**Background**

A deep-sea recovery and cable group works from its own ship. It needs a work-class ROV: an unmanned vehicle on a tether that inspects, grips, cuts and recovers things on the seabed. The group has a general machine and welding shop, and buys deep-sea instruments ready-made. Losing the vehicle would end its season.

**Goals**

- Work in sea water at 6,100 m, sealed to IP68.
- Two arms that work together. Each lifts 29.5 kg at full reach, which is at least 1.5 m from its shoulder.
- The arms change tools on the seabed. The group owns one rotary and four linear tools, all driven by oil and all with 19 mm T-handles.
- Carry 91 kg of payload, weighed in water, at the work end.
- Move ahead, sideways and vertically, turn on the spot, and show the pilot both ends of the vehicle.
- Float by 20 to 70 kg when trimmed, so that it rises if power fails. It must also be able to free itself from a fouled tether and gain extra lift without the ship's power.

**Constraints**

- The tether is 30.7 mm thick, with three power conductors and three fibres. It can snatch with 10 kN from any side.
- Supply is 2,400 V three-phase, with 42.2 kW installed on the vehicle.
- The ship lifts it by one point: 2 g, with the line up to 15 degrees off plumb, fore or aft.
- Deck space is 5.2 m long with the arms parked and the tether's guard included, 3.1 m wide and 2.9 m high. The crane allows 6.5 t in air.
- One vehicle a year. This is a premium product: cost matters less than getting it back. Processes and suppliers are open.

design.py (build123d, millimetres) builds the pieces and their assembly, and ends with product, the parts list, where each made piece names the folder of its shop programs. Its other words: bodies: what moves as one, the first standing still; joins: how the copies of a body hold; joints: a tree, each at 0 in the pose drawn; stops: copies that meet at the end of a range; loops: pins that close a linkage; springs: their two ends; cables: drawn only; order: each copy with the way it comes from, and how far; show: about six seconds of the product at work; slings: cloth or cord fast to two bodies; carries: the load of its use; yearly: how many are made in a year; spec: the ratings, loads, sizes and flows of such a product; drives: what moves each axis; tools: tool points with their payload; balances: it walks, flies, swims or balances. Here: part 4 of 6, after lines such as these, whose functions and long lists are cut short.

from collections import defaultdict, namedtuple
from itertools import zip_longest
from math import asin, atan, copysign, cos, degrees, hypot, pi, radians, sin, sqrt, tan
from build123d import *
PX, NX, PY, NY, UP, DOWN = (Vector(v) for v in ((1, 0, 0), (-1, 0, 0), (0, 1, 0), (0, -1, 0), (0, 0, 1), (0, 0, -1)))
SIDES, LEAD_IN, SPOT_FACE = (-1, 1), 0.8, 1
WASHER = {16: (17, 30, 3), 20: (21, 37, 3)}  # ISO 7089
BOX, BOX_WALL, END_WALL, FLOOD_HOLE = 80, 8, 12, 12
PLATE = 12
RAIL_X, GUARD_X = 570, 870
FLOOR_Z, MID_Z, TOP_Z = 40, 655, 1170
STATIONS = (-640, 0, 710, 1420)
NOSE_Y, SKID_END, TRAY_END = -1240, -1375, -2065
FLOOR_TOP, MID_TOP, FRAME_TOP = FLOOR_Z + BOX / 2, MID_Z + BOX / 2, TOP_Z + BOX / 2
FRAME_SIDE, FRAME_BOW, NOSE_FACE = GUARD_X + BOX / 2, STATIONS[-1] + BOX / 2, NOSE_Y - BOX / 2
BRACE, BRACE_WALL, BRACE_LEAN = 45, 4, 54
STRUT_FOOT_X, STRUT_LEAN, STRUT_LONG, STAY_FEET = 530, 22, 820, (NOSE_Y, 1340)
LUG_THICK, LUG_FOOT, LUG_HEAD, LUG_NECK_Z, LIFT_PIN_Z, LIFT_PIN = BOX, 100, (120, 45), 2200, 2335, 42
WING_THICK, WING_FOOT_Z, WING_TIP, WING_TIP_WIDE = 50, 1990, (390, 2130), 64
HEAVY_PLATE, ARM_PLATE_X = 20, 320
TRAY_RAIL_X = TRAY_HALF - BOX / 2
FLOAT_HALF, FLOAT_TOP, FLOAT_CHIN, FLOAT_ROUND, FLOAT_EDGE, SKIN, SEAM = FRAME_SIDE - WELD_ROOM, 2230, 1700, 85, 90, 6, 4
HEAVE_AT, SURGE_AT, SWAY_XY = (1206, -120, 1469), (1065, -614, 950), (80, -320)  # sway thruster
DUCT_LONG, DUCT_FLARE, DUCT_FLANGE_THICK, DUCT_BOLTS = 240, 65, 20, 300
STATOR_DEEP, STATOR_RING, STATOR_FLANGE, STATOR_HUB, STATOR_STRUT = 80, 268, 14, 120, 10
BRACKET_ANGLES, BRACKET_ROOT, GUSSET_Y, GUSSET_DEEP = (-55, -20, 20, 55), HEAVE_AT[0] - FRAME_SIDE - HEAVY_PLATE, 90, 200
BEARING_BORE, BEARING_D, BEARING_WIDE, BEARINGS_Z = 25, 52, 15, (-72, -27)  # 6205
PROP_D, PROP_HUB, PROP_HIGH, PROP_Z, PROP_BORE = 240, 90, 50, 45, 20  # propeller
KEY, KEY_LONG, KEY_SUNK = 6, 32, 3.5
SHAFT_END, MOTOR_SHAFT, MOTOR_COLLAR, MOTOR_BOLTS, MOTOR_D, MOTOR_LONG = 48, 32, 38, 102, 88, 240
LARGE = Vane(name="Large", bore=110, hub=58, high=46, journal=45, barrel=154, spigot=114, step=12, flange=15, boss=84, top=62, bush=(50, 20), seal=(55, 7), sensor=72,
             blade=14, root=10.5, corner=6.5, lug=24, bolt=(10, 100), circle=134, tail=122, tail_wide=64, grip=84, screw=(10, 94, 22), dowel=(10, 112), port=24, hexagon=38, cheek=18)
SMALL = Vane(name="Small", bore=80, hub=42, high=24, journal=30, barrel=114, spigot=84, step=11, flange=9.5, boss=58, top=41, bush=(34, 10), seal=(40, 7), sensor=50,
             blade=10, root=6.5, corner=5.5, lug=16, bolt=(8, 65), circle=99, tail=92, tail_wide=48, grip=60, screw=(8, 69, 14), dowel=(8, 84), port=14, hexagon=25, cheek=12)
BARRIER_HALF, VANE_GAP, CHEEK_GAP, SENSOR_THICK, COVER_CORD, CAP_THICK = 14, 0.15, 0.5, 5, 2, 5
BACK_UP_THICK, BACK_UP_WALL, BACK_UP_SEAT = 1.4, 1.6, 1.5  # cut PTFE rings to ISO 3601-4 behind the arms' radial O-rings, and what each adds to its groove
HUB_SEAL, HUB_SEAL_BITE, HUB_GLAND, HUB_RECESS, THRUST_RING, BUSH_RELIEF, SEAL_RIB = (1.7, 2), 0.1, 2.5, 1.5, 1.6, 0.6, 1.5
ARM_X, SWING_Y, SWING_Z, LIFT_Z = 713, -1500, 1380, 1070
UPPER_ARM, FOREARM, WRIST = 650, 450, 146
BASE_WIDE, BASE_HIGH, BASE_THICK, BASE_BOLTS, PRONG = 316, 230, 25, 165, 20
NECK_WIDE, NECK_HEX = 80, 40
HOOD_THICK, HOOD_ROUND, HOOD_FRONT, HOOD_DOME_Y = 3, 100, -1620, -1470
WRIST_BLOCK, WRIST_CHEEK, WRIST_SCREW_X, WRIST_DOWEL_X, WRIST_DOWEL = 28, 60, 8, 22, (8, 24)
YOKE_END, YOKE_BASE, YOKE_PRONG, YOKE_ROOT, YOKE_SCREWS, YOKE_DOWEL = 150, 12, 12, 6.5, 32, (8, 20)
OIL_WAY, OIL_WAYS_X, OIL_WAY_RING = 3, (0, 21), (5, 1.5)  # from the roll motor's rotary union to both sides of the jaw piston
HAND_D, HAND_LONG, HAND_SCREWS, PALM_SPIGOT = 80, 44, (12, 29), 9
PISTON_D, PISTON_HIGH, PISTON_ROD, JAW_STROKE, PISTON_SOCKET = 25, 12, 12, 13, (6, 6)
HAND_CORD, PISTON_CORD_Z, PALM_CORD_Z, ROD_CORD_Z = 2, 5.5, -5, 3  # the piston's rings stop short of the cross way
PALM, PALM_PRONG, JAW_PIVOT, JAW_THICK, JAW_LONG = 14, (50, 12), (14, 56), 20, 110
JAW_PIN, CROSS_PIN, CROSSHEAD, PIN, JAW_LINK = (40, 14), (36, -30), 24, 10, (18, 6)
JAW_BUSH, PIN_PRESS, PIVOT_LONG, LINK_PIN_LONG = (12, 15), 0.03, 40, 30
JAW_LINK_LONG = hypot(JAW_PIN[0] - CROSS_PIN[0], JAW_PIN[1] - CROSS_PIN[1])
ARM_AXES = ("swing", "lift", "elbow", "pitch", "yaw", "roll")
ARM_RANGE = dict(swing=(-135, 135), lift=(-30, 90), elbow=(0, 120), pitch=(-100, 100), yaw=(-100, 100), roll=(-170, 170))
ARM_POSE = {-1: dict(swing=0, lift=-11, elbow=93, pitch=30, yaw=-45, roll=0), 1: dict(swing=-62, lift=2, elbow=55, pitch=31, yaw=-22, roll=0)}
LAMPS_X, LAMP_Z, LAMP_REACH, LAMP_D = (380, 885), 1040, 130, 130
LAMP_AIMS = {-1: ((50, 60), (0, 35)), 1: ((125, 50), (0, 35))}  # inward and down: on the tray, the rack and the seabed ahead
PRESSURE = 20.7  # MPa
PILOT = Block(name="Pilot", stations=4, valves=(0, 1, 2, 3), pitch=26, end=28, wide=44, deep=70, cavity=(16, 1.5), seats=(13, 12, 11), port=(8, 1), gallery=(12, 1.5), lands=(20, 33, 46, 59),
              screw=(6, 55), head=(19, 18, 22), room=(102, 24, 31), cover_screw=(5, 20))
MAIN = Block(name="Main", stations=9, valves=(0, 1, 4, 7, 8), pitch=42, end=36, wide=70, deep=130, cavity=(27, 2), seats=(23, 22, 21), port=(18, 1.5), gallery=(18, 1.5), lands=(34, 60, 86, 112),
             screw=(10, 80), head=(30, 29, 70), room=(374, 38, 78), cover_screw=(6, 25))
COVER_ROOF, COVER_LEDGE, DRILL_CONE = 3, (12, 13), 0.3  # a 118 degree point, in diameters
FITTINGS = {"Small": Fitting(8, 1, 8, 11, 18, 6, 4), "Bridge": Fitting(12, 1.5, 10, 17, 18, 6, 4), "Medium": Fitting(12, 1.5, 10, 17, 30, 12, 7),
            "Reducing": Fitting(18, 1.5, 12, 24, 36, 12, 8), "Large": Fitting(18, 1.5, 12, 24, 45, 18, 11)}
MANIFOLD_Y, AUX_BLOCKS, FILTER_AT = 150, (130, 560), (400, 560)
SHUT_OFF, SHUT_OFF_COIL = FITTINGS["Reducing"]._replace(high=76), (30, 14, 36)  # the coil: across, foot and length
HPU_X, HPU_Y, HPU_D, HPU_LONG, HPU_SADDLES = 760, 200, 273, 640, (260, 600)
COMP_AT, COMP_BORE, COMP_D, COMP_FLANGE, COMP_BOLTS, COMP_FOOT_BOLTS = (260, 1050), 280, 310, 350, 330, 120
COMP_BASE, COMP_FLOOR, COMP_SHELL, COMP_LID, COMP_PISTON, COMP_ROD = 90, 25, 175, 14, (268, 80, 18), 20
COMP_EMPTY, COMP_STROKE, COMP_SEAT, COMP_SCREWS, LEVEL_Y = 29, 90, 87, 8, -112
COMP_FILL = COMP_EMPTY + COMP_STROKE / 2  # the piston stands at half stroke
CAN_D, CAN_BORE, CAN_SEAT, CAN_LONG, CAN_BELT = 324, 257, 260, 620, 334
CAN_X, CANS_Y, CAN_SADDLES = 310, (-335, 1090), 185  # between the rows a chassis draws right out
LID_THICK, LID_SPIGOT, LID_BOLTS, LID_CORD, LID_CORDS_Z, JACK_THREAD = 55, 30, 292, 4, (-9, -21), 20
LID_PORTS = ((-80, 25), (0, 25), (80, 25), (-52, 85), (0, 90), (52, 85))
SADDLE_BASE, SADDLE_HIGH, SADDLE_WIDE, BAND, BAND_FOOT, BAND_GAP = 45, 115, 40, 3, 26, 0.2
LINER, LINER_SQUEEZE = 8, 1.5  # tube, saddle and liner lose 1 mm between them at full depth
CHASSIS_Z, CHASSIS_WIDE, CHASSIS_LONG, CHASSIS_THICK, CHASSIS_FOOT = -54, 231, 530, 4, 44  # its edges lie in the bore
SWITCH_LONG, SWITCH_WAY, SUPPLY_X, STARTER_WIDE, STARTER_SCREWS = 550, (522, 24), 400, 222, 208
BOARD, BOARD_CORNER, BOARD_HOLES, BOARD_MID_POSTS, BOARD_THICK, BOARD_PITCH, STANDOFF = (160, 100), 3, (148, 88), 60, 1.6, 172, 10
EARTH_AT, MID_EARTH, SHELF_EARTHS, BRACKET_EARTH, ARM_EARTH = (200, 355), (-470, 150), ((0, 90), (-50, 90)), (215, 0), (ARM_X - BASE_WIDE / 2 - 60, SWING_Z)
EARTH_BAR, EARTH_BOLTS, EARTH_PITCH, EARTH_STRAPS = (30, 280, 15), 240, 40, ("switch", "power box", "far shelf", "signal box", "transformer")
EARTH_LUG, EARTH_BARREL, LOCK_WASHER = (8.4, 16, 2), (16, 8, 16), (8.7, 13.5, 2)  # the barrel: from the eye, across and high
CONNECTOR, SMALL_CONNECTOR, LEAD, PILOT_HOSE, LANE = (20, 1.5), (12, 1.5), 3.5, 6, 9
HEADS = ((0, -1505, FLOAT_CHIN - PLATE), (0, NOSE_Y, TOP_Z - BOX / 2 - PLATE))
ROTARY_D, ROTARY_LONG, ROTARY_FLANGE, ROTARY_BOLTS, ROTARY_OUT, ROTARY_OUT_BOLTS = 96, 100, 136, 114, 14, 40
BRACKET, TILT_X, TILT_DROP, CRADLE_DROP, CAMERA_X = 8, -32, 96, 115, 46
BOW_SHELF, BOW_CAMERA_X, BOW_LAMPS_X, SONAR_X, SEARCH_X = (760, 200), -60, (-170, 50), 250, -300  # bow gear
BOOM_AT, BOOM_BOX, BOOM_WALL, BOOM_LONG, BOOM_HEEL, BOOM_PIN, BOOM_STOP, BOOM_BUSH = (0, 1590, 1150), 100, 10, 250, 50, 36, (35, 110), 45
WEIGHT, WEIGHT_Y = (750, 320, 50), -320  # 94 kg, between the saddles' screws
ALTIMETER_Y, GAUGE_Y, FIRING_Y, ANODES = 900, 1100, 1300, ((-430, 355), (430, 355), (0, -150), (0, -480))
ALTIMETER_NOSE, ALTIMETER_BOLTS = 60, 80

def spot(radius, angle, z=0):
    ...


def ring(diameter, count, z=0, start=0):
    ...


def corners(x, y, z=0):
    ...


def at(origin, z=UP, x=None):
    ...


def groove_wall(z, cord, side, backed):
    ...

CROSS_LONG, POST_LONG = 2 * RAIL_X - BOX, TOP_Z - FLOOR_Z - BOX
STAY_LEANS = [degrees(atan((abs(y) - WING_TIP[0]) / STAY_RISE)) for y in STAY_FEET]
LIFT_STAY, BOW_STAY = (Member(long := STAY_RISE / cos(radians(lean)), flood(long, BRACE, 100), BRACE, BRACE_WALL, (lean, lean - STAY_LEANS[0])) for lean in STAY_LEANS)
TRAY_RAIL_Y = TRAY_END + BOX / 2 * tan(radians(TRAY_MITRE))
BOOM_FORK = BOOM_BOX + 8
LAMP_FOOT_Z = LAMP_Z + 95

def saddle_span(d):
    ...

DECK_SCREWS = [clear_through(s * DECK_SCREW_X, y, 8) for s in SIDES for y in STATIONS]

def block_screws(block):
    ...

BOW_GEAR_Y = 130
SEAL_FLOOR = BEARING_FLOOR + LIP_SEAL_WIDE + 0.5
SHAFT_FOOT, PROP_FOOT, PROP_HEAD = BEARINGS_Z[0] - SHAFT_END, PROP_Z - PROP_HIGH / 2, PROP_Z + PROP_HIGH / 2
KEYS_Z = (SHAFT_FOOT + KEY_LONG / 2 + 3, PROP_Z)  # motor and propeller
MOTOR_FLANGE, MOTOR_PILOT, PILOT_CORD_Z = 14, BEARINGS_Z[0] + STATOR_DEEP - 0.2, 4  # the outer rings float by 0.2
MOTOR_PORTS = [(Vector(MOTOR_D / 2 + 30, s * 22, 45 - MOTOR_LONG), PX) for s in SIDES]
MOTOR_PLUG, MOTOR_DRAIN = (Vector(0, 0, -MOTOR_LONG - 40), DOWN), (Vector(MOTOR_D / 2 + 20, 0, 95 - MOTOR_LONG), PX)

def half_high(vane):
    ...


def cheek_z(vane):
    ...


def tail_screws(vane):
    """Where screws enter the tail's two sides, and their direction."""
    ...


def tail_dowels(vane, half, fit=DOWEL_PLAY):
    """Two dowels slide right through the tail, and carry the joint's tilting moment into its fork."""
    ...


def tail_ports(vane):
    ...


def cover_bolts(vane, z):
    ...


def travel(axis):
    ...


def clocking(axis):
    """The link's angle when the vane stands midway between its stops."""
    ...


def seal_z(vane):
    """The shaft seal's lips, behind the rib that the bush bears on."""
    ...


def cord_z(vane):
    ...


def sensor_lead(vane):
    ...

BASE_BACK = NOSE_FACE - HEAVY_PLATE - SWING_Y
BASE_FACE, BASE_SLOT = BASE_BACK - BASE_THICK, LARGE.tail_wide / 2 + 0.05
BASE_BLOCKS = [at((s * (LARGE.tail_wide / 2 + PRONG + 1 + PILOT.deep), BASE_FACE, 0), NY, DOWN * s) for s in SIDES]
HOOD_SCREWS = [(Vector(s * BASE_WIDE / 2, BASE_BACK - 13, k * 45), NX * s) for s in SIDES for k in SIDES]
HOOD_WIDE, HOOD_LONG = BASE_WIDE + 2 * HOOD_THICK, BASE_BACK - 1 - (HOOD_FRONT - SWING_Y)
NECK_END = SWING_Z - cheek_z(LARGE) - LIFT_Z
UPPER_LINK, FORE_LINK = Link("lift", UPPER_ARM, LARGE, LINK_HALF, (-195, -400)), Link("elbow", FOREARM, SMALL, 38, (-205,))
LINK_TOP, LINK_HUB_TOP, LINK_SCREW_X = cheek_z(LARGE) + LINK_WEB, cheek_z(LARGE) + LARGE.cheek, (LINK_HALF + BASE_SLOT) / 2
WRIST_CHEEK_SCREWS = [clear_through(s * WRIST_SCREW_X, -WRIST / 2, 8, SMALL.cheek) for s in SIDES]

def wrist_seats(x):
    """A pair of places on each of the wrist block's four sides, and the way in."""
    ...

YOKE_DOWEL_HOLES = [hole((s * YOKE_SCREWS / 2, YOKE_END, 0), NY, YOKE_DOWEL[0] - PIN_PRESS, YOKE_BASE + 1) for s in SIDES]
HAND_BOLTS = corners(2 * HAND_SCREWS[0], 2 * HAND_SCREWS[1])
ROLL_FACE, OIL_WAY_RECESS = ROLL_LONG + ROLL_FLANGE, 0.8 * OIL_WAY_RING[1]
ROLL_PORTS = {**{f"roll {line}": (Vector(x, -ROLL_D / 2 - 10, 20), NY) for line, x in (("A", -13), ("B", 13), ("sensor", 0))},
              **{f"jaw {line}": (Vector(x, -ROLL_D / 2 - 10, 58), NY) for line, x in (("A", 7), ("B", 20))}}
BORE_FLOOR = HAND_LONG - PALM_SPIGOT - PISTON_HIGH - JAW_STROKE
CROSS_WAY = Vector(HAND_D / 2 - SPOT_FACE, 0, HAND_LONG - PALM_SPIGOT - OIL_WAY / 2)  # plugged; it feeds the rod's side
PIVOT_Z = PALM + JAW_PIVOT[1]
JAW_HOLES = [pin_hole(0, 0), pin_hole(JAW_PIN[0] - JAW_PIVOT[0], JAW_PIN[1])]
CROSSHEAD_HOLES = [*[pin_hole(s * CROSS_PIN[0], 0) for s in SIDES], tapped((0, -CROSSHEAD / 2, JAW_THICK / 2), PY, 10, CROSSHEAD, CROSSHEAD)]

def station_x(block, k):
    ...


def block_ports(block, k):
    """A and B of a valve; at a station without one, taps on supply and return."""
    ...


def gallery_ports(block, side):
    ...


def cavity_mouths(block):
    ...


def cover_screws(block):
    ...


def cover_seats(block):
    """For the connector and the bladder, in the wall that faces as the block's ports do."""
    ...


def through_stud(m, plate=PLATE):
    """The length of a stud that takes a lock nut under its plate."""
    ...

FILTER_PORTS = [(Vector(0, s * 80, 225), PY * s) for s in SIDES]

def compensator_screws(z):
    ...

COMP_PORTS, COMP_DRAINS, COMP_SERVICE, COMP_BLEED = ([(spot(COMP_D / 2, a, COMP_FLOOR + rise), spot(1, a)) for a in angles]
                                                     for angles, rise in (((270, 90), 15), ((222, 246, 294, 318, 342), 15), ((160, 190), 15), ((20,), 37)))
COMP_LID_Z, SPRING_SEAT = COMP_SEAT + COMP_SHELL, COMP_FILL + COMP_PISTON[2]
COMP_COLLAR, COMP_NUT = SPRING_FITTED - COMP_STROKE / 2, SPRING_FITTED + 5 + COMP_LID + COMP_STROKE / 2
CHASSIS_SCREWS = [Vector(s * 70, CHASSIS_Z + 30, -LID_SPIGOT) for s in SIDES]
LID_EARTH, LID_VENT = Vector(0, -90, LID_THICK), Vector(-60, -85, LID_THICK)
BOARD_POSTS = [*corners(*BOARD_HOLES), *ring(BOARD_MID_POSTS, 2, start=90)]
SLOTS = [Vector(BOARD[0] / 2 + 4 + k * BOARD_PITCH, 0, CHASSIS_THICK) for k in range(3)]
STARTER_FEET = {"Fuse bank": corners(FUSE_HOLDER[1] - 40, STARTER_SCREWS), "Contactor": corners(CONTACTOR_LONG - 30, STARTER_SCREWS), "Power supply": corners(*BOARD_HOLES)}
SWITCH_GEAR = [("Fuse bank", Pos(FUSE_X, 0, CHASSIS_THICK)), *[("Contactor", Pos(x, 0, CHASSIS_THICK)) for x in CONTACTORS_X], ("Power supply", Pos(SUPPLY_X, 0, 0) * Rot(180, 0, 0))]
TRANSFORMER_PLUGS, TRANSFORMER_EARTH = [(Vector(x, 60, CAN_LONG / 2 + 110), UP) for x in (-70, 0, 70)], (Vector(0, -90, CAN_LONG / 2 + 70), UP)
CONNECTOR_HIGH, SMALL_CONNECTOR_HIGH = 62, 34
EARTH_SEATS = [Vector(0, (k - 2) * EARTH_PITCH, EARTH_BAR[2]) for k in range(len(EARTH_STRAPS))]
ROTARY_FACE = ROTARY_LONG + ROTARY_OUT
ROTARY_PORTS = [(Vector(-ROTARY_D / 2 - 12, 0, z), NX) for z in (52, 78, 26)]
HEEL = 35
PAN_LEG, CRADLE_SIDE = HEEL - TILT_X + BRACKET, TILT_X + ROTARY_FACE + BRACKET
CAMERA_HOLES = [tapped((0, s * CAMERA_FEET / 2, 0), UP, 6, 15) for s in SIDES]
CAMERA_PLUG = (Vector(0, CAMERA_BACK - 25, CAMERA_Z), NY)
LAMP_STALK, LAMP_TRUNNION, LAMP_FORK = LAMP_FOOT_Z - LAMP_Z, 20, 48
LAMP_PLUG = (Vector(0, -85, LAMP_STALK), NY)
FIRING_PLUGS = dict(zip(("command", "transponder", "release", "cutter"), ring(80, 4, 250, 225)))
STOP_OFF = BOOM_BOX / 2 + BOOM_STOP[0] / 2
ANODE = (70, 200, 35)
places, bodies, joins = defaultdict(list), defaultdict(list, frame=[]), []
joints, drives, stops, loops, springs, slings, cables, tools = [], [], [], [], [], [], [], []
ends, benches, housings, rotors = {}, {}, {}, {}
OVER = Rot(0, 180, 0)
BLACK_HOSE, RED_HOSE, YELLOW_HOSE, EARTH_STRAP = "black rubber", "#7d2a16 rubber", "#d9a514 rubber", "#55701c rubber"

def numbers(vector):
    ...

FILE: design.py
class Bench:
    """A unit that is built piece by piece. Places and ways are given in its own coordinates."""

    def __init__(self, place=Location(), body="frame", steps=None):
        self.place, self.body, self.steps = place, body, [] if steps is None else steps

    def on(self, place=Location(), body=None):
        """The same unit, in other coordinates or on another body."""
        return Bench(self.place * place, body or self.body, self.steps)

    def aside(self, place=Location(), body=None):
        """A new unit, which is built beside this one."""
        return Bench(self.place * place, body or self.body)

    def point(self, p=(0, 0, 0)):
        return numbers((self.place * Pos(p)).position)

    def way(self, v):
        return numbers((self.place * Pos(v)).position - self.place.position)

    def copy(self, piece, place=Location(), body=None):
        places[piece].append(self.place * place)
        name = f"{piece}-{len(places[piece])}"
        bodies[body or self.body].append(name)
        return name

    def step(self, names, way=UP, travel=600, *then):
        """then: the further moves of the way out."""
        how = {"path": [self.way(move) for move in (way * travel, *then)]} if then else {"from": self.way(way), "travel": travel}
        self.steps.append({"put": names, **(how if any("put" in step for step in self.steps) else {})})

    def put(self, piece, place=Location(), way=UP, travel=600, body=None, **joined):
        name = self.copy(piece, place, body)
        self.step([name], way, travel)
        joins.extend([name, other, kind] for kind, others in joined.items() for other in others)
        return name

    def each(self, piece, spots, way=UP, travel=200, x=None, then=None):
        """Copies whose own z points the way they come from."""
        names = [self.copy(piece, at(p, way, x)) for p in spots]
        self.step(names, way, travel, *[then] if then else [])
        return names

    def screws(self, m, long, spots, way=UP, travel=0, then=None):
        return self.each(f"Screw M{m}x{long}", spots, way, travel or long + 10, then=then)

    def stud_mount(self, piece, m=12, plate=PLATE, travel=60):
        """A unit whose stud goes down through the plate, and its lock nut."""
        self.put(piece, travel=travel)
        self.each(f"Nut M{m}", [(0, 0, -plate)], DOWN, 40)

    def back_up(self, size, z, cord, side=1):
        """A back-up ring for the O-ring at z, against the groove's wall on the side away from the oil."""
        self.put(f"{size} back-up ring", Pos(0, 0, groove_wall(z, cord, side, [side]) - BACK_UP_THICK * (side > 0)), DOWN, 60)

    def earth(self, name, point, way):
        """A locked screw that holds nothing but one earth strap's lug."""
        point, tongue = Vector(point), PX if abs(way.Y) > 0.5 else PY
        self.each("Earth lug", [point], way, 30, tongue)
        self.each("Lock washer M8", [point + way * EARTH_LUG[2]], way, 30)
        self.screws(8, 16, [point + way * (EARTH_LUG[2] + LOCK_WASHER[2])], way)
        self.end(f"{name} earth", point + tongue * EARTH_BARREL[0] + way * EARTH_BARREL[2], way)

    def take(self, unit, name, way=UP, travel=600, *then):
        self.steps.append({"group": name, "steps": unit.steps})
        self.step(["@" + name], way, travel, *then)

    def hinge(self, name, moves, limits=None, pose=0, **more):
        """A joint about z; its range is counted from the pose as drawn."""
        joints.append({"name": name, "type": "hinge", "on": self.body, "moves": moves, "at": self.point(), "axis": self.way(UP), **({"range": [v - pose for v in limits]} if limits else {}), **more})

    def end(self, name, point, way):
        """Notes where a hose or cable ends, and the way it leaves."""
        ends[name] = (self.body, self.point(point), self.way(way))

    def fittings(self, size, spots, way, corner=None):
        """spots: a port for each hose's name."""
        self.each(f"{size} fitting", spots.values(), way, 40, corner or (PX if abs(way.Y) > 0.5 else PY))
        for name, p in spots.items():
            self.end(name, p + way * FITTINGS[size].high, way)

    def connectors(self, spots, way):
        self.each("Connector", spots.values(), way, 40)
        for name, p in spots.items():
            self.end(name, Vector(p) + way * CONNECTOR_HIGH, way)


def heading(bench, point, way):
    return bench.body, bench.point(point), bench.way(way)


def drive(joint, by, rated, peak, speed):
    drives.append({"joint": joint, "by": by, "rated": round(rated), "peak": round(peak), "speed": speed})


HIGH = 2600  # a lift that clears the whole vehicle
SIDE_NAME = {-1: "near", 1: "far"}
SWAY_Z = MID_TOP + PLATE + BRACKET_ROOT
THRUSTERS = {**{f"{SIDE_NAME[s]} heave": at((s * HEAVE_AT[0], *HEAVE_AT[1:]), UP, NX * s) for s in SIDES},
             **{f"{SIDE_NAME[s]} surge": at((s * SURGE_AT[0], *SURGE_AT[1:]), NY, NX * s) for s in SIDES}, "sway": at((*SWAY_XY, SWAY_Z), PX, DOWN)}
BRACKET_Z = -STATOR_FLANGE - PLATE


def weld_bracket(bench, thruster, root, way):
    """A cradle plate and its two gussets, welded to the plate at their root."""
    bench = bench.on(THRUSTERS[thruster])
    bracket = bench.put("Heave bracket", Pos(0, 0, BRACKET_Z), way, weld=[root])
    for s in SIDES:
        bench.put("Gusset", at((BRACKET_ROOT, s * GUSSET_Y + PLATE / 2, BRACKET_Z), NY, NX), way, weld=[root, bracket])

def weld_frame(shop):
    def across(piece, y, z, half, **joined):
        return shop.put(piece, at((-half, y, z), PX, UP), UP, HIGH, **joined)

    def along(piece, x, y, z, way=PY, **joined):
        return shop.put(piece, at((x, y, z), way, UP), UP, HIGH, **joined)

    def bay_rails(s, z, uprights):
        bays = (("Short rail", STATIONS[0] + BOX / 2, PY), ("Long rail", STATIONS[1] + BOX / 2, PY), ("Long rail", STATIONS[3] - BOX / 2, NY))
        return [along(piece, s * RAIL_X, y, z, way, weld=uprights[k:k + 2]) for k, (piece, y, way) in enumerate(bays)]

    skids = {-1: along("Skid rail", -RAIL_X, SKID_END, FLOOR_Z)}
    floor = [across("Cross member", y, FLOOR_Z, CROSS_LONG / 2, weld=[skids[-1]]) for y in (SKID_END + BOX / 2, *STATIONS)]
    skids[1] = along("Skid rail", RAIL_X, SKID_END, FLOOR_Z, weld=floor)
    for s in SIDES:
        along("Tray rail", s * TRAY_RAIL_X, TRAY_RAIL_Y, FLOOR_Z, weld=floor[:1])
    shop.put("Tool deck", Pos(0, 0, FLOOR_TOP), UP, HIGH, weld=[*skids.values(), floor[0]])
    posts = {s: [shop.put("Post", at((s * RAIL_X, y, FLOOR_TOP), UP, PX * s), UP, HIGH, weld=[skids[s]]) for y in STATIONS] for s in SIDES}
    middle = [across("Cross member", y, MID_Z, CROSS_LONG / 2, weld=[posts[s][k] for s in SIDES]) for k, y in enumerate(STATIONS)]
    guards, riggers, uprights = {}, {}, {}
    for s in SIDES:
        bay_rails(s, MID_Z, posts[s])
        riggers[s] = [shop.put("Outrigger", at((s * (RAIL_X + BOX / 2), y, MID_Z), PX * s, UP), UP, HIGH, weld=[post]) for y, post in zip(STATIONS, posts[s])]
        guards[s] = along("Guard rail", s * GUARD_X, STATIONS[0] - BOX / 2, MID_Z, weld=riggers[s])
        for y in (STATIONS[0], STATIONS[-1]):
            shop.put("Guard leg", at((s * (RAIL_X + BOX / 2), y, FLOOR_Z), UP, PX * s), PX * s, weld=[skids[s], guards[s]])
        shop.put("Pump shelf", Pos(s * HPU_X, 0, MID_TOP), UP, HIGH, weld=[guards[s]])
        joins.append([f"Pump shelf-{len(places['Pump shelf'])}", f"Long rail-{len(places['Long rail']) - 1}", "weld"])
        uprights[s] = shop.put("Guard post", at((s * GUARD_X, STATIONS[-1], MID_TOP), UP, PY), UP, HIGH, weld=[guards[s]])
    beams = [across("End beam" if y == STATIONS[-1] else "Top beam", y, TOP_Z, FRAME_SIDE, weld=[*[posts[s][k] for s in SIDES], *(uprights.values() if y == STATIONS[-1] else ())]) for k, y in enumerate(STATIONS)]
    spine = bay_rails(0, TOP_Z, beams)
    props = [along("Nose rail", 0, NOSE_Y + BOX / 2, TOP_Z, weld=beams[:1])]
    for s in SIDES:
        bay_rails(s, TOP_Z, beams)
        props.append(along("Nose rail", s * RAIL_X, NOSE_Y + BOX / 2, TOP_Z, weld=beams[:1]))
        lean = Location((s * GUARD_X, STATIONS[0], MID_TOP), (BRACE_LEAN, 0, 0)) * Rot(0, 0, -90)
        props.append(shop.put("Guard brace", lean, PX * s, weld=[guards[s]]))
    nose = across("End beam", NOSE_Y, TOP_Z, FRAME_SIDE, weld=props)
    shop.put("Head pad", Pos(HEADS[1]), NY, weld=[nose, props[0]])
    plates = [shop.put("Arm plate", at((0, NOSE_FACE - HEAVY_PLATE * (s < 0), 0), NY * s, PX * s), UP, weld=[nose]) for s in SIDES]
    shelf = shop.put("Nose shelf", Pos(0, 0, FLOAT_CHIN - PLATE), UP, weld=plates)
    for s, plate in zip(SIDES, plates):
        strap, root = (at((s * FRAME_SIDE - thick * (s < 0), 0, 0), PX, PY) for thick in (PLATE, HEAVY_PLATE))
        shop.put("Nose strap", strap, PX * s, weld=[beams[0], plate, shelf])
        weld_bracket(shop, f"{SIDE_NAME[s]} heave", shop.put("Heave plate", root, PX * s, weld=beams[1:2]), NX)
        shop.on(THRUSTERS[f"{SIDE_NAME[s]} surge"]).put("Surge bracket", Pos(0, 0, BRACKET_Z), NX, weld=[beams[0], guards[s]])
    struts = [shop.put("Lift strut", Pos(s * STRUT_FOOT_X, 0, FRAME_TOP) * Rot(0, -s * STRUT_LEAN, 0) * Rot(0, 0, 90 + 90 * s), UP, HIGH, weld=beams[1:2]) for s in SIDES]
    lug = shop.put("Lift lug", at((0, LUG_THICK / 2, LIFT_PIN_Z), NY, PX), UP, weld=struts)
    for s, piece, y, lean, foot in zip(SIDES, ("Lift stay", "Bow stay"), STAY_FEET, STAY_LEANS, (nose, spine[-1])):
        stay = shop.put(piece, Location((0, y, FRAME_TOP), (s * lean, 0, 0)) * Rot(0, 0, -90 * s), UP, HIGH, weld=[foot])
        shop.put("Lift wing", at((-s * WING_THICK / 2, 0, 0), PX * s, PY * s), UP, weld=[lug, stay])
    bow = shop.put("Bow shelf", Pos(0, FRAME_BOW, MID_TOP - PLATE), PY, weld=middle[-1:])
    shop.put("Sonar plate", at((SONAR_X - ROTARY_FACE - PLATE, FRAME_BOW + BOW_GEAR_Y - 15, MID_TOP), PX, PY), PY, weld=[bow])
    fork = shop.on(at(BOOM_AT, PX, PY))
    cheeks = [fork.put("Boom cheek", Pos(0, 0, s * BOOM_FORK / 2 - HEAVY_PLATE * (s < 0)), PX, weld=beams[-1:]) for s in SIDES]
    for p in ((BOOM_STOP[1], -STOP_OFF), (-STOP_OFF, BOOM_STOP[1])):
        fork.put("Boom stop", Pos(*p, -BOOM_FORK / 2), PX, weld=cheeks)


def fit_thruster(shop, name):
    unit, rotor = shop.aside(THRUSTERS[name]), f"{name} propeller"
    stator = unit.put("Stator")
    unit.put("Lip seal", at((0, 0, SEAL_FLOOR), DOWN), DOWN, press=[stator])
    spindle = unit.aside(body=rotor)
    shaft = spindle.put("Propeller shaft")
    for z, way in zip(BEARINGS_Z, (DOWN, UP)):
        rings = [spindle.copy("Bearing inner ring", Pos(0, 0, z)), spindle.copy("Bearing outer ring", Pos(0, 0, z), "frame")]
        spindle.step(rings, way, 160)
        joins.append([rings[0], shaft, "press"])
        if way is DOWN:
            spindle.put("Bearing spacer", Pos(0, 0, z + BEARING_WIDE), UP, 160, "frame")
    unit.take(spindle, f"{name} spindle", DOWN, 220)
    turning = unit.on(body=rotor)
    for z in KEYS_Z:
        turning.put("Key", at((PROP_BORE / 2 - KEY_SUNK, 0, z), PX, UP), PX, 200)
    case = unit.aside(Pos(0, 0, -STATOR_DEEP))
    motor = [case.copy("Thruster motor"), case.copy("Thruster motor shaft", body=rotor)]
    case.step(motor)
    case.put("Motor ring", Pos(0, 0, PILOT_CORD_Z), UP, 30)
    unit.take(case, f"{name} motor", DOWN)
    unit.screws(8, 30, ring(MOTOR_BOLTS, 2, -STATOR_DEEP - MOTOR_FLANGE, 90), DOWN)
    turning.put("Propeller", Pos(0, 0, PROP_Z))
    turning.put("Washer M16", Pos(0, 0, PROP_HEAD))
    turning.put("Nut M16", Pos(0, 0, PROP_HEAD + WASHER[16][2]))
    unit.put("Duct")
    unit.screws(8, 30, ring(DUCT_BOLTS, 4, -STATOR_FLANGE), DOWN)
    seat = shop.on(THRUSTERS[name])
    inboard = name == "sway"  # it comes in from the far side, low enough to pass under the top rails
    seat.take(unit, f"{name} thruster", *((UP, 120, PX * 25, UP * 1500) if inboard else (NX, 600)))
    seat.screws(10, 25, [spot(DUCT_BOLTS / 2, a, BRACKET_Z) for a in BRACKET_ANGLES], DOWN, 450 if inboard else 35)
    seat.earth(f"{name} bracket", (*BRACKET_EARTH, BRACKET_Z), DOWN)
    seat.end(f"{name} stator earth", spot(DUCT_BOLTS / 2, BRACKET_ANGLES[2], BRACKET_Z - 10), DOWN)
    seat.hinge(name, rotor)
    drive(name, motor, 45, 56, 10200)  # 19 cc behind a servo valve, 1,700 rpm
    for line, port in zip(("A", "B", "drain", "tacho"), (*MOTOR_PORTS, MOTOR_DRAIN, MOTOR_PLUG)):
        case.end(f"{name} {line}", *port)


def build_actuator(bench, arm, axis, vane, turn, other):
    """On a bench of its own, whose coordinates and body are the housing's; the rotor belongs to the other body."""
    name, size, kind = f"{arm} {axis}", vane.name, "Swing" if axis == "swing" else vane.name
    unit = bench.aside()
    housing = unit.put(f"{kind} housing")
    strip = at((0, 0, 0), PX, PY)
    unit.put(f"{size} barrier seal", strip, NY, 40)
    wing = unit.aside(Rot(0, 0, turn - clocking(axis)), other)
    rotor = rotors[name] = wing.put(f"{kind} rotor")
    wing.put(f"{size} vane seal", strip, NY, 40)
    unit.take(wing, f"{name} wing", UP, 160)
    for side, flip in (("upper", Location()), ("lower", OVER)):
        half = unit.aside(flip)
        cover = half.put(f"{size} cover")
        half.put(f"{size} shaft seal", Pos(0, 0, seal_z(vane)), DOWN, 60)
        half.put(f"{size} bush", Pos(0, 0, vane.high / 2 + HUB_RECESS + BUSH_RELIEF), DOWN, 60, press=[cover])
        half.put(f"{size} hub seal", Pos(0, 0, vane.high / 2 - VANE_GAP), DOWN, 60)
        half.put(f"{size} thrust ring", Pos(0, 0, vane.high / 2 + HUB_RECESS - THRUST_RING), DOWN, 60)
        half.back_up(size, cord_z(vane), COVER_CORD)
        half.put(f"{size} cover ring", Pos(0, 0, cord_z(vane)), DOWN, 60)
        unit.on(flip).take(half, f"{name} {side} cover", UP, 120)
    for flip in (Location(), OVER):
        unit.on(flip).screws(*vane.bolt, cover_bolts(vane, half_high(vane) + vane.flange)[::2])
    seat = Pos(0, 0, vane.top - SENSOR_THICK)
    sensor = [unit.copy(f"{size} sensor track", seat), unit.copy(f"{size} sensor target", seat, other)]
    unit.step(sensor, UP, 60)
    joins.extend([[sensor[0], f"{size} cover-{len(places[size + ' cover']) - 1}", "glue"], [sensor[1], rotor, "glue"]])  # retaining compound; the controller finds the zero on a stop
    unit.fittings("Small", dict(zip((f"{name} A", f"{name} B"), tail_ports(vane))), PY)
    unit.end(f"{name} sensor", sensor_lead(vane), PY)
    ideal = PRESSURE * vane.high * (vane.bore ** 2 - vane.hub ** 2) / 8000
    drive(name, [housing, rotor], 0.8 * ideal, 0.85 * ideal, 60 if vane is LARGE else 90)  # bushes and seals take the rest
    housings[name] = housing
    return unit


def screw_tail(bench, vane, forks, thick, long):
    """forks: the piece that each dowel is pressed into, below and above; the lower of two shells lies the other way round."""
    half = vane.tail_wide / 2 + 0.05 + thick
    for seat, fork in zip(tail_dowels(vane, 5 * (half // 5)), forks):
        bench.put(f"Dowel {vane.dowel[0]}x{seat.depth:g}", at(seat.at, NX), PX if fork == forks[1] else NX, seat.depth + 20, press=[fork])
    for way in (PX, NX):
        bench.screws(vane.screw[0], long, [p + way * (thick + 0.05) for p, inward in tail_screws(vane) if inward.dot(way) < 0], way)


def cap_rotor(bench, vane, z):
    bench.put(f"{vane.name} cap", Pos(0, 0, z), UP, 40)
    bench.screws(vane.screw[0], 25 if vane is LARGE else 20, [(0, 0, z + CAP_THICK)])


def fit_valve_cover(bench, block, name):
    """bench stands on the block's face, with z toward the coils."""
    (plug, bladder), is_main = cover_seats(block), block is MAIN
    bench.put(f"{block.name} gasket", travel=100)
    bench.put(f"{block.name} cover", travel=100)
    bench.screws(*block.cover_screw, [p + UP * COVER_LEDGE[1] for p in cover_screws(block)])
    bench.each("Bladder" if is_main else "Small bladder", [bladder], NY, 40)
    bench.each("Connector" if is_main else "Small connector", [plug], NY, 40)
    bench.end(f"{name} coils", plug + NY * (CONNECTOR_HIGH if is_main else SMALL_CONNECTOR_HIGH), NY)
    row = [heading(bench, (station_x(block, k), 0, block.head[2] + LEAD / 2 + 0.4), PX) for k in block.valves]
    pins = heading(bench, plug + PY * (14 if is_main else 8), PY)
    cables.extend({"d": LEAD, "finish": BLACK_HOSE, "through": [list(a), list(b)]} for a, b in (*zip(row, row[1:]), (pins, row[2])))


def fit_valves(bench, block, names, gallery_names, way=UP):
    """A valve block with its valves, cover and fittings. names: a hose's name for each station, None to plug it; gallery_names: likewise for each end."""
    unit, size = bench.aside(), "Large" if block is MAIN else "Small"
    unit.put(f"{block.name} block")
    unit.each(f"{block.name} valve", [mouth.at for mouth in cavity_mouths(block)], PY, 140, PX)
    fit_valve_cover(unit.on(at((0, 0, block.wide / 2), PY, PX)), block, names[0].removesuffix(" valve"))
    for k, name in enumerate(names):
        if name in ("near tap", "far tap"):
            supply, back = block_ports(block, k)
            for piece, line, port, high in (("Shut-off valve", "P", supply, SHUT_OFF.high), ("Check valve", "T", back, FITTINGS["Reducing"].high)):
                unit.each(piece, [port], UP, 40, PY)
                unit.end(f"{name} {line}", port + UP * high, UP)
            unit.end(f"{name} coil", supply + Vector(0, SHUT_OFF_COIL[0] / 2, SHUT_OFF_COIL[1] + SHUT_OFF_COIL[2] - 6), PY)
        elif name:
            lines, kind = ("AB", size) if k in block.valves else ("PT", "Reducing")
            unit.fittings(kind, {f"{name} {line}": p for line, p in zip(lines, block_ports(block, k))}, UP)
        else:
            unit.each("Port plug", block_ports(block, k), UP, 40)
    for s, name in zip(SIDES, gallery_names):
        if name:
            unit.fittings("Large" if block is MAIN else "Bridge" if "bridge" in name else "Medium", {f"{name} {line}": p for line, p in zip("PT", gallery_ports(block, s))}, PX * s)
        else:
            unit.each("Gallery plug", gallery_ports(block, s), PX * s, 40)
    bench.take(unit, f"{names[0]} block", way, 400)
    bench.screws(*block.screw, [p + UP * block.wide for p in block_screws(block)])


def fit_link(bench, arm, link, piece, axis, lower):
    """Closes two shells over the rotor above and the tail of the actuator below; bench is the link's."""
    rotor, foot = rotors[f"{arm} {link.axis}"], bench.on(Pos(0, -link.long, 0))
    shells = [bench.put(piece, way=UP, travel=200, press=[rotor])]
    cap_rotor(bench, LARGE, LINK_HUB_TOP)
    foot.take(lower, f"{arm} {axis} actuator", DOWN, 200)
    shells.insert(0, bench.put(piece, OVER, DOWN, 200, press=[rotor]))
    cap_rotor(bench.on(OVER), LARGE, LINK_HUB_TOP)
    for flip in (Location(), OVER):
        bench.on(flip).screws(6, 90, [(LINK_SCREW_X, y, LINK_TOP) for y in link.screws_y])
    screw_tail(foot, link.next, shells, link.end_half - link.next.tail_wide / 2 - 0.05, 30 if link.next is LARGE else 25)


def fit_cheeks(bench, name):
    """A wrist fork's two cheeks, on their rotor and the wrist block's dowels."""
    for flip in (Location(), OVER):
        side = bench.on(flip)
        side.put("Wrist cheek", Pos(0, 0, cheek_z(SMALL)), UP, 100, press=[rotors[name]])
        side.screws(8, 25, [h.at + UP * cheek_z(SMALL) for h in WRIST_CHEEK_SCREWS])
        cap_rotor(side, SMALL, cheek_z(SMALL) + SMALL.cheek)


def fit_bushed(bench, name, piece, seats, way):
    unit = bench.aside()
    eyes = unit.put(piece)
    for seat in seats:
        unit.put("Jaw bush", Pos(seat.at + DOWN * (JAW_THICK + JAW_BUSH[1]) / 2), UP, 40, press=[eyes])
    bench.take(unit, name, way, 100)


def build_hand(bench, arm):
    """bench stands on the roll motor's flange, with z toward the grip."""
    hand, piston = bench.aside(), f"{arm} piston"
    gland, grip = hand.on(Pos(0, 0, HAND_LONG)), hand.on(at((0, 0, HAND_LONG + PIVOT_Z), NY, PX))
    palm = gland.put("Palm")
    for size, z in (("Piston", PALM_CORD_Z), ("Rod", ROD_CORD_Z)):
        gland.back_up(size, z, HAND_CORD)
        gland.put(f"{size} ring", Pos(0, 0, z), DOWN, 30)
    fit_bushed(grip.on(Pos(0, CROSS_PIN[1], -JAW_THICK / 2), piston), f"{arm} crosshead", "Crosshead", CROSSHEAD_HOLES[:2], PY)
    ram = hand.aside(Pos(0, 0, BORE_FLOOR + JAW_STROKE), piston)
    plunger = ram.put("Jaw piston")
    ram.back_up("Piston", PISTON_CORD_Z, HAND_CORD)
    ram.put("Piston ring", Pos(0, 0, PISTON_CORD_Z), DOWN, 30)
    ram.back_up("Piston", PISTON_CORD_Z, HAND_CORD, -1)  # the piston works both ways
    hand.take(ram, f"{arm} ram", DOWN, 100)  # the prongs keep the crosshead from turning
    barrel = hand.put("Hand barrel", way=DOWN, travel=60)
    hand.each("Port plug", [CROSS_WAY], PX, 40)
    joints.append({"name": f"{arm} jaw", "type": "slide", "on": hand.body, "moves": piston, "at": ram.point(), "axis": hand.way(DOWN), "range": [0, JAW_STROKE]})
    stops.extend({"joint": f"{arm} jaw", "at": end, "between": [plunger, other]} for end, other in ((0, palm), (JAW_STROKE, barrel)))
    force = PRESSURE * pi * PISTON_D ** 2 / 4
    drive(f"{arm} jaw", [barrel, plunger], 0.9 * force, 0.95 * force, 12)
    slant = degrees(asin((JAW_PIN[0] - CROSS_PIN[0]) / JAW_LINK_LONG))
    for k, flip in enumerate((Location(), OVER), 1):
        side, jaw, link = grip.on(flip), f"{arm} jaw {k}", f"{arm} link {k}"
        fit_bushed(side.on(Pos(JAW_PIVOT[0], 0, -JAW_THICK / 2), jaw), jaw, "Jaw", JAW_HOLES, PX)
        side.put("Jaw pivot", Pos(JAW_PIVOT[0], 0, -PIVOT_LONG / 2), UP, 60, press=[palm])  # the holes' mouths are staked over all pins' ends
        plates = [side.put("Jaw link", Pos(*CROSS_PIN, s * (JAW_THICK + JAW_LINK[1] + 0.2) / 2 - JAW_LINK[1] / 2) * Rot(0, 0, 90 - slant), UP * s, 60, link) for s in SIDES]
        for p in (CROSS_PIN, JAW_PIN):
            side.put("Link pin", Pos(*p, -LINK_PIN_LONG / 2), UP, 60, link, press=plates)
        side.on(Pos(JAW_PIVOT[0], 0, 0)).hinge(f"{arm} finger {k}", jaw)
        side.on(Pos(*CROSS_PIN, 0), piston).hinge(f"{arm} toggle {k}", link)
        loops.append({"between": [link, jaw], "at": side.point((*JAW_PIN, 0)), "axis": side.way(UP)})
    tools.append({"on": palm, "at": grip.point((0, JAW_LONG - 20, 0)), "payload_kg": 29.5})
    return hand


def fit_arm(shop, s):
    arm, pose = SIDE_NAME[s], ARM_POSE[s]
    turn = {axis: Rot(0, 0, angle) for axis, angle in pose.items()}
    base = shop.on(Pos(s * ARM_X, SWING_Y, SWING_Z))
    shoulder = base.on(turn["swing"] * at((0, 0, LIFT_Z - SWING_Z), NX, NY), f"{arm} shoulder")
    upper = shoulder.on(turn["lift"], f"{arm} upper arm")
    elbow = upper.on(Pos(0, -UPPER_ARM, 0))
    fore = elbow.on(turn["elbow"], f"{arm} forearm")
    pitch = fore.on(Pos(0, -FOREARM, 0))
    wrist = pitch.on(turn["pitch"], f"{arm} wrist")
    yaw = wrist.on(Pos(0, -WRIST, 0) * Rot(0, 90, 0) * Rot(0, 0, 180))
    knuckle = yaw.on(turn["yaw"], f"{arm} knuckle")
    roll = knuckle.on(at((0, YOKE_END, 0), PY, PX))
    palm = roll.on(turn["roll"] * Pos(0, 0, ROLL_FACE), f"{arm} hand")
    benches[arm] = dict(base=base, shoulder=shoulder, upper=upper, elbow=elbow, fore=fore, pitch=pitch, wrist=wrist, yaw=yaw, knuckle=knuckle, roll=roll, palm=palm)
    for axis, bench, moved in zip(ARM_AXES, (base, shoulder, elbow, pitch, yaw, roll), (shoulder, upper, fore, wrist, knuckle, palm)):
        bench.hinge(f"{arm} {axis}", moved.body, ARM_RANGE[axis], pose[axis])

    foot = base.put("Arm base", way=NY)
    base.screws(12, 45, [(p.X, BASE_FACE, p.Y) for p in corners(BASE_BOLTS, BASE_BOLTS)], NY)
    base.take(build_actuator(base, arm, "swing", LARGE, pose["swing"], shoulder.body), f"{arm} swing actuator", NY)
    screw_tail(base, LARGE, [foot] * 2, PRONG, 35)
    valves = [f"{arm} {axis} valve" for axis in (*ARM_AXES, "jaw")]
    fit_valves(base.on(BASE_BLOCKS[0]), PILOT, valves[:4], (f"{arm} feed", f"{arm} bridge in"), PY)
    fit_valves(base.on(BASE_BLOCKS[1]), PILOT, [*valves[4:], None], (f"{arm} bridge out", None), PY)  # the eighth valve is a spare, with its ports plugged
    neck = shoulder.put("Shoulder neck", way=NY, travel=200, press=[rotors[f"{arm} swing"]])
    cap_rotor(shoulder.on(at((0, NECK_END - NECK_HEX, 0), NY)), LARGE, 0)

    limb = upper.aside()
    parts = {bench: Bench(bench.place, bench.body, limb.steps) for bench in (shoulder, upper, fore, wrist, yaw, knuckle, roll, palm)}
    limb.take(build_actuator(shoulder, arm, "lift", LARGE, pose["lift"], upper.body), f"{arm} lift actuator")
    fit_link(parts[upper], arm, UPPER_LINK, "Upper arm shell", "elbow", build_actuator(elbow, arm, "elbow", LARGE, pose["elbow"], fore.body))
    fit_link(parts[fore], arm, FORE_LINK, "Forearm shell", "pitch", build_actuator(pitch, arm, "pitch", SMALL, pose["pitch"], wrist.body))
    middle = wrist.aside(at((0, -(WRIST + WRIST_BLOCK) / 2, 0), PY, PX))
    block = middle.put("Wrist block")
    for p, way in wrist_seats(WRIST_DOWEL_X):
        middle.put("Wrist dowel", at(p - way * WRIST_DOWEL[1] / 2, way), -way, 30, press=[block])
    parts[wrist].take(middle, f"{arm} wrist block", NY, 200)
    fit_cheeks(parts[wrist], f"{arm} pitch")
    parts[yaw].take(build_actuator(knuckle, arm, "yaw", SMALL, -pose["yaw"], wrist.body), f"{arm} yaw actuator", PY, 200)
    fit_cheeks(parts[yaw], f"{arm} yaw")
    end = knuckle.aside()
    fork = end.put("Roll yoke")
    for seat in YOKE_DOWEL_HOLES:
        end.put("Yoke dowel", at(seat.at + NY * YOKE_DOWEL[1] / 2, PY), PY, 30, press=[fork])
    seat = Bench(roll.place, roll.body, end.steps)
    motor = [seat.copy("Roll motor"), seat.copy("Roll flange", turn["roll"], palm.body)]
    seat.step(motor, UP, 100)
    end.screws(8, 25, [(0, YOKE_END - YOKE_BASE, k * YOKE_SCREWS / 2) for k in SIDES], NY)
    drive(f"{arm} roll", motor, 135, 140, 240)  # 50 cc orbital motor
    for line, port in ROLL_PORTS.items():
        roll.end(f"{arm} {line}", *port)
    parts[knuckle].take(end, f"{arm} roll unit", PY, 100)
    screw_tail(parts[knuckle], SMALL, [fork] * 2, YOKE_PRONG, 25)
    parts[palm].each("Oil way ring", [(x, 0, -OIL_WAY_RING[1] / 2) for x in OIL_WAYS_X], UP, 20)
    parts[palm].take(build_hand(palm, arm), f"{arm} hand", UP, 100)
    parts[palm].screws(6, 70, [p + UP * (HAND_LONG + PALM) for p in HAND_BOLTS])
    shoulder.take(limb, f"{arm} arm", DOWN * s, 110)
    screw_tail(shoulder, LARGE, [neck] * 2, PRONG, 35)
    stops.extend({"joint": f"{arm} {axis}", "at": limit - pose[axis], "between": [rotors[f"{arm} {axis}"], housings[f"{arm} {axis}"]]} for axis in ARM_AXES[:-1] for limit in ARM_RANGE[axis])

    hood = base.aside()
    wrap = hood.put("Shoulder hood", at((-HOOD_WIDE / 2, BASE_BACK - 1, 0), PX, NY))
    hood.put("Hood roof", Pos(0, 0, BASE_HIGH / 2), weld=[wrap])
    pod = Vector(0, HOOD_DOME_Y - SWING_Y, BASE_HIGH / 2)
    hood.on(Pos(pod + UP * HOOD_THICK)).stud_mount("Sensor pod", 16, HOOD_THICK)
    base.end(f"{arm} pod", pod + Vector(s * 50, 0, 30), PX * s)
    base.end(f"{arm} pod inside", pod + UP * (HOOD_THICK - through_stud(16, HOOD_THICK)), DOWN)
    base.take(hood, f"{arm} hood", UP, 45, NY * 600)
    for way in (PX, NX):
        base.screws(6, 12, [p + way * HOOD_THICK for p, inward in HOOD_SCREWS if inward.dot(way) < 0], way)
    base.end(f"{arm} base earth", (-s * (HOOD_WIDE / 2 + 6), *tuple(HOOD_SCREWS[0][0])[1:]), NX * s)
    shop.earth(f"{arm} plate", (s * ARM_EARTH[0], NOSE_FACE - HEAVY_PLATE, ARM_EARTH[1]), NY)


def fit_lamps(shop, s):
    for k, (x, (pan, tilt)) in enumerate(zip(LAMPS_X, LAMP_AIMS[s]), 1):
        seat = shop.on(Pos(s * x, NOSE_FACE - HEAVY_PLATE, LAMP_FOOT_Z))
        seat.put("Lamp bracket", at((0, -LAMP_REACH - 20, 0), UP, PY), NY)
        seat.screws(8, 25, [(0, -BRACKET, z) for z in (88, 112)], NY)
        stalk = seat.on(at((0, -LAMP_REACH, 0), DOWN, PX) * Rot(0, 0, s * pan))
        aimed = stalk.on(Pos(0, 0, LAMP_STALK) * Rot(tilt, 0, 0))
        stalk.step([stalk.copy("Lamp yoke"), aimed.copy("Arc lamp")], UP, 60)
        stalk.each("Nut M12", [(0, 0, -BRACKET)], DOWN, 40)
        aimed.end(f"{SIDE_NAME[s]} lamp {k}", (0, LAMP_PLUG[0].Y + LAMP_TRUNNION, 0), NY)


def fit_rotary(bench, name, moves, limits, pose):
    """A bought rotary actuator on its flange; gives the bench on its output."""
    unit = [bench.copy("Rotary actuator"), bench.copy("Rotary output", Rot(0, 0, pose), moves)]
    bench.step(unit, UP, 150)
    bench.screws(8, 20, ring(ROTARY_BOLTS, 2, 12, 90), UP, 140)
    bench.hinge(name, moves, limits, pose)
    drive(name, unit, 60, 80, 30)
    for line, port in zip(("A", "B", "sensor"), ROTARY_PORTS):
        bench.end(f"{name} {line}", *port)
    return bench.on(Rot(0, 0, pose) * Pos(0, 0, ROTARY_FACE), moves)


def screw_flange(bench):
    bench.screws(8, 20, ring(ROTARY_OUT_BOLTS, 2, BRACKET, 90))


def fit_head(shop, name, mount, pose):
    pan = fit_rotary(shop.on(at(mount, DOWN, PX)), f"{name} pan", f"{name} yoke", (-90, 90), pose["pan"])
    pan.put("Pan bracket", at((HEEL, 0, 0), UP, NX), UP, 100)
    screw_flange(pan)
    tilt = fit_rotary(pan.on(at((TILT_X, 0, TILT_DROP), PX, UP)), f"{name} tilt", f"{name} cameras", (-30, 90), pose["tilt"])
    cradle = tilt.aside(at((-HEEL, 0, BRACKET), DOWN, PX))
    cradle.put("Camera cradle")
    for k, s in enumerate(SIDES, 1):
        foot = cradle.on(at((HEEL + CRADLE_DROP + BRACKET, 0, CRADLE_SIDE + s * CAMERA_X), PX, DOWN))
        foot.put("Camera")
        foot.screws(6, 20, [h.at + DOWN * BRACKET for h in CAMERA_HOLES], DOWN)
        foot.end(f"{name} camera {k}", *CAMERA_PLUG)
    tilt.take(cradle, f"{name} cradle", UP, 200)
    screw_flange(tilt)


def clamp(bench, kind, d, stations, put_load):
    """Saddles, their load and its bands; bench has z along the load and y up from the deck."""
    for z in stations:
        bench.put(f"{kind} saddle", Pos(0, 0, z - SADDLE_WIDE / 2), PY)
    put_load(bench.on(Pos(0, SADDLE_BASE + d / 2, 0)))
    for z in stations:
        liner = bench.put(f"{kind} liner", at((-d / 2, SADDLE_BASE + d / 2 - LINER, z), NX, PY), PY)
        bench.put(f"{kind} band", at((-saddle_span(d) / 2 - BAND_FOOT / 2, SADDLE_HIGH + BAND_GAP, z), PY, PX), PY, glue=[liner])


def screw_bands(bench, d, stations):
    for s in SIDES:
        bench.screws(10, 130, [(s * saddle_span(d) / 2, SADDLE_HIGH + BAND_GAP + BAND, z) for z in stations], PY, then=PX * s * 90)


def fit_housing(bench, name, contents, leads):
    """A titanium housing with its chassis; bench has z toward the port lid."""
    can = bench.aside()
    can.put("Housing tube")
    for flip, piece in ((OVER, "Blank lid"), (Location(), "Port lid")):
        lid = can.aside(flip * Pos(0, 0, CAN_LONG / 2))
        lid.put(piece)
        for z in LID_CORDS_Z:
            lid.put("Housing ring", Pos(0, 0, z), DOWN, 60)
        if piece == "Port lid":
            lid.connectors({f"{name} {lead}": (x, y, LID_THICK) for lead, (x, y) in zip(leads, LID_PORTS)}, UP)
            lid.earth(name, LID_EARTH, UP)
            lid.each("Relief valve", [LID_VENT], UP, 40)
            for lead, (x, y) in zip(leads, LID_PORTS):
                lid.end(f"{name} {lead} inside", (x, y, LID_THICK - 14), DOWN)
            chassis, long = ("Switch chassis", SWITCH_LONG) if name == "switch" else ("Chassis", CHASSIS_LONG)
            tray = benches[f"{name} chassis"] = lid.on(at((0, CHASSIS_Z, -LID_SPIGOT - long), PY, UP))
            tray.put(chassis)
            lid.screws(6, 16, [p + DOWN * CHASSIS_THICK for p in CHASSIS_SCREWS], DOWN)
            for k, (module, place) in enumerate(contents, 1):
                seat = tray.on(place)
                if "board" in module:
                    seat.each("Standoff", BOARD_POSTS, UP, 30)
                    seat, screws = seat.on(Pos(0, 0, STANDOFF)), (8, [p + UP * BOARD_THICK for p in BOARD_POSTS])
                else:
                    screws = (10, [p + UP * 6 for p in STARTER_FEET[module]])
                seat.put(module, travel=200)
                seat.screws(4, *screws)
                benches[f"{name} {k}"] = seat
        can.on(flip).take(lid, f"{name} {piece.lower()}", UP, 700)
        can.on(flip).screws(8, 80, ring(LID_BOLTS, 4, CAN_LONG / 2 + LID_THICK, 45))
    bench.take(can, f"{name} housing", PY)

def fit_transformer(bench):
    for lead, port in zip(("primary", "supply", "lamps", "earth"), (*TRANSFORMER_PLUGS, TRANSFORMER_EARTH)):
        bench.end(f"transformer {lead}", *port)
    bench.put("Transformer", way=PY)


HOUSINGS = {(-1, 0): ("control", [("Valve board", Pos(slot)) for slot in SLOTS], ("supply", "link", "near", "far", "thrusters", "heads")),
            (1, 0): ("switch", SWITCH_GEAR, ("line", "mains", "control", "near", "far", "telemetry")),
            (-1, 1): ("telemetry", [("Telemetry board", Pos(slot)) for slot in SLOTS], ("fibres", "supply", "link", "video", "bow", "navigation"))}


def fit_lower_deck(shop):
    deck = shop.aside(Pos(0, 0, FLOOR_TOP + PLATE))
    deck.put("Lower deck", Pos(0, 0, -PLATE))
    for s in SIDES:
        for row, way in enumerate((PY, NY)):
            seat, saddles = deck.on(at((s * CAN_X, CANS_Y[row], 0), way, UP.cross(way))), (-CAN_SADDLES, CAN_SADDLES)
            clamp(seat, "Housing", CAN_D, saddles, (lambda bench: fit_housing(bench, *HOUSINGS[s, row])) if (s, row) in HOUSINGS else fit_transformer)
            screw_bands(seat, CAN_D, saddles)
    for piece, y in (("Altimeter", ALTIMETER_Y), ("Depth gauge", GAUGE_Y)):
        deck.put(piece, Pos(0, y, 0))
        deck.end(piece.lower(), (0, y, 200), UP)
    deck.on(Pos(0, ALTIMETER_Y, 0)).screws(6, 20, ring(ALTIMETER_BOLTS, 2, 10))
    deck.put("Firing unit", Pos(0, FIRING_Y, 0))
    for lead, p in FIRING_PLUGS.items():
        deck.end(f"firing {lead}", p + PY * FIRING_Y, UP)
    deck.each("Anode", [(x, y, 0) for x, y in ANODES], x=PX)
    deck.screws(10, 45, [(x, y, ANODE[2]) for x, y in ANODES])
    shop.take(deck, "lower deck", PY, 2400)
    shop.screws(8, 20, [h.at + UP * FLOOR_TOP for h in DECK_SCREWS])
    bar = shop.on(Pos(*EARTH_AT, FLOOR_TOP + PLATE))
    bar.put("Earth bar", travel=100)
    bar.screws(12, 45, ring(EARTH_BOLTS, 2, EARTH_BAR[2], 90))
    bar.each("Nut M12", ring(EARTH_BOLTS, 2, -PLATE, 90), DOWN, 40)
    for name, p in zip(EARTH_STRAPS, EARTH_SEATS):
        bar.earth(f"{name} bar", p, UP)
    shop.put("Drop weight", Pos(0, WEIGHT_Y, FLOOR_TOP - WEIGHT[2]), DOWN, 100)
    shop.each("Release bolt", [(0, WEIGHT_Y, FLOOR_TOP + PLATE)], UP, 150, PX, NY * 2400)
    shop.end("release", (0, WEIGHT_Y, FLOOR_TOP + PLATE + 70), UP)


def fit_compensator(bench, name, drains):
    """drains: the thrusters whose motor cases it keeps full."""
    unit, piston = bench.aside(), f"{name} piston"
    unit.put("Compensator base")
    for k, (port, way) in enumerate(COMP_PORTS, 1):
        unit.fittings("Reducing" if drains or k > 1 else "Large", {f"{name} {k}": port}, way)
    for (port, way), thruster in zip_longest(COMP_DRAINS, drains):
        if thruster:
            unit.fittings("Medium", {f"{thruster} return": port}, way, UP)
        else:
            unit.each("Gallery plug", [port], way, 40)
    for piece, (port, way) in zip(("Fill coupling", "Relief valve", "Port plug"), COMP_SERVICE + COMP_BLEED):  # the air is drawn off at the plug while the oil goes in
        unit.each(piece, [port], way, 40)
    diaphragm = unit.put("Diaphragm")
    unit.put("Compensator shell", Pos(0, 0, COMP_SEAT))
    unit.put("Compensator piston", Pos(0, 0, COMP_FILL), body=piston)
    rod = unit.put("Compensator rod", Pos(0, 0, SPRING_SEAT), body=piston)
    spring = unit.put("Compensator spring", Pos(0, 0, SPRING_SEAT))
    lid = unit.put("Compensator lid", Pos(0, 0, COMP_LID_Z))
    unit.screws(8, 200, compensator_screws(COMP_LID_Z + COMP_LID))
    stop = unit.put("Nut M16", Pos(0, 0, SPRING_SEAT + COMP_NUT), body=piston)
    unit.put("Level sensor", Pos(0, LEVEL_Y, COMP_LID_Z + COMP_LID))
    unit.end(f"{name} level", (0, LEVEL_Y, COMP_LID_Z + COMP_LID + 99), UP)
    cables.append({"d": 1, "finish": "stainless steel", "through": [[body, unit.point((0, LEVEL_Y, z)), numbers(DOWN)] for body, z in (("frame", COMP_LID_Z + COMP_LID - PLATE), (piston, SPRING_SEAT + 14))]})  # the draw wire
    limits = [s * COMP_STROKE / 2 for s in SIDES]
    joints.append({"name": f"{name} level", "type": "slide", "on": "frame", "moves": piston, "at": unit.point((0, 0, COMP_LID_Z)), "axis": [0, 0, 1], "range": limits, "holds_by": "load"})
    stops.extend({"joint": f"{name} level", "at": limit, "between": [copy, lid]} for limit, copy in zip(limits, (stop, rod)))
    springs.append({"copy": spring, "from": [piston, unit.point((0, 0, SPRING_SEAT))], "to": ["frame", unit.point((0, 0, COMP_LID_Z - 5))]})
    slings.append([diaphragm, "frame", piston])  # the fabric rolls between wall and piston
    bench.take(unit, name)
    bench.screws(8, 25, ring(COMP_FOOT_BOLTS, 2, -PLATE), DOWN)


def fit_middle_deck(shop):
    deck = shop.aside()
    weld_bracket(deck, "sway", deck.put("Middle deck", Pos(0, 0, MID_TOP)), NX)
    top = deck.on(Pos(0, 0, MID_TOP + PLATE))
    top.earth("middle deck", (*MID_EARTH, 0), UP)
    fit_valves(top.on(Pos(0, MANIFOLD_Y, 0)), MAIN, ("near heave valve", "near surge valve", "near tap", "aux tap", "sway valve", "tool tap", "far tap", "far surge valve", "far heave valve"), ("near main", "far main"))
    fit_valves(top.on(Pos(-AUX_BLOCKS[0], AUX_BLOCKS[1], 0)), PILOT, [f"{head} {axis} valve" for head in ("upper", "lower") for axis in ("pan", "tilt")], ("aux feed", "aux bridge in"))
    fit_valves(top.on(Pos(*AUX_BLOCKS, 0)), PILOT, ("sonar tilt valve", None, None, None), ("aux bridge out", None))  # three spares, for add-on gear
    for s, name, drains in zip(SIDES, ("main compensator", "tool compensator"), (("near heave", "near surge", "sway", "far surge", "far heave"), ())):
        seat = top.on(Pos(s * FILTER_AT[0], FILTER_AT[1], 0))
        seat.stud_mount("Filter", 16)
        for line, port in zip(("out", "in"), FILTER_PORTS):
            seat.end(f"{SIDE_NAME[s]} filter {line}", *port)
        fit_compensator(top.on(Pos(s * COMP_AT[0], COMP_AT[1], 0)), name, drains)
    shop.take(deck, "middle deck", UP, 26, NY * 3600)
    shop.screws(8, 20, [h.at + UP * MID_TOP for h in DECK_SCREWS], UP, 150, PY * 90)
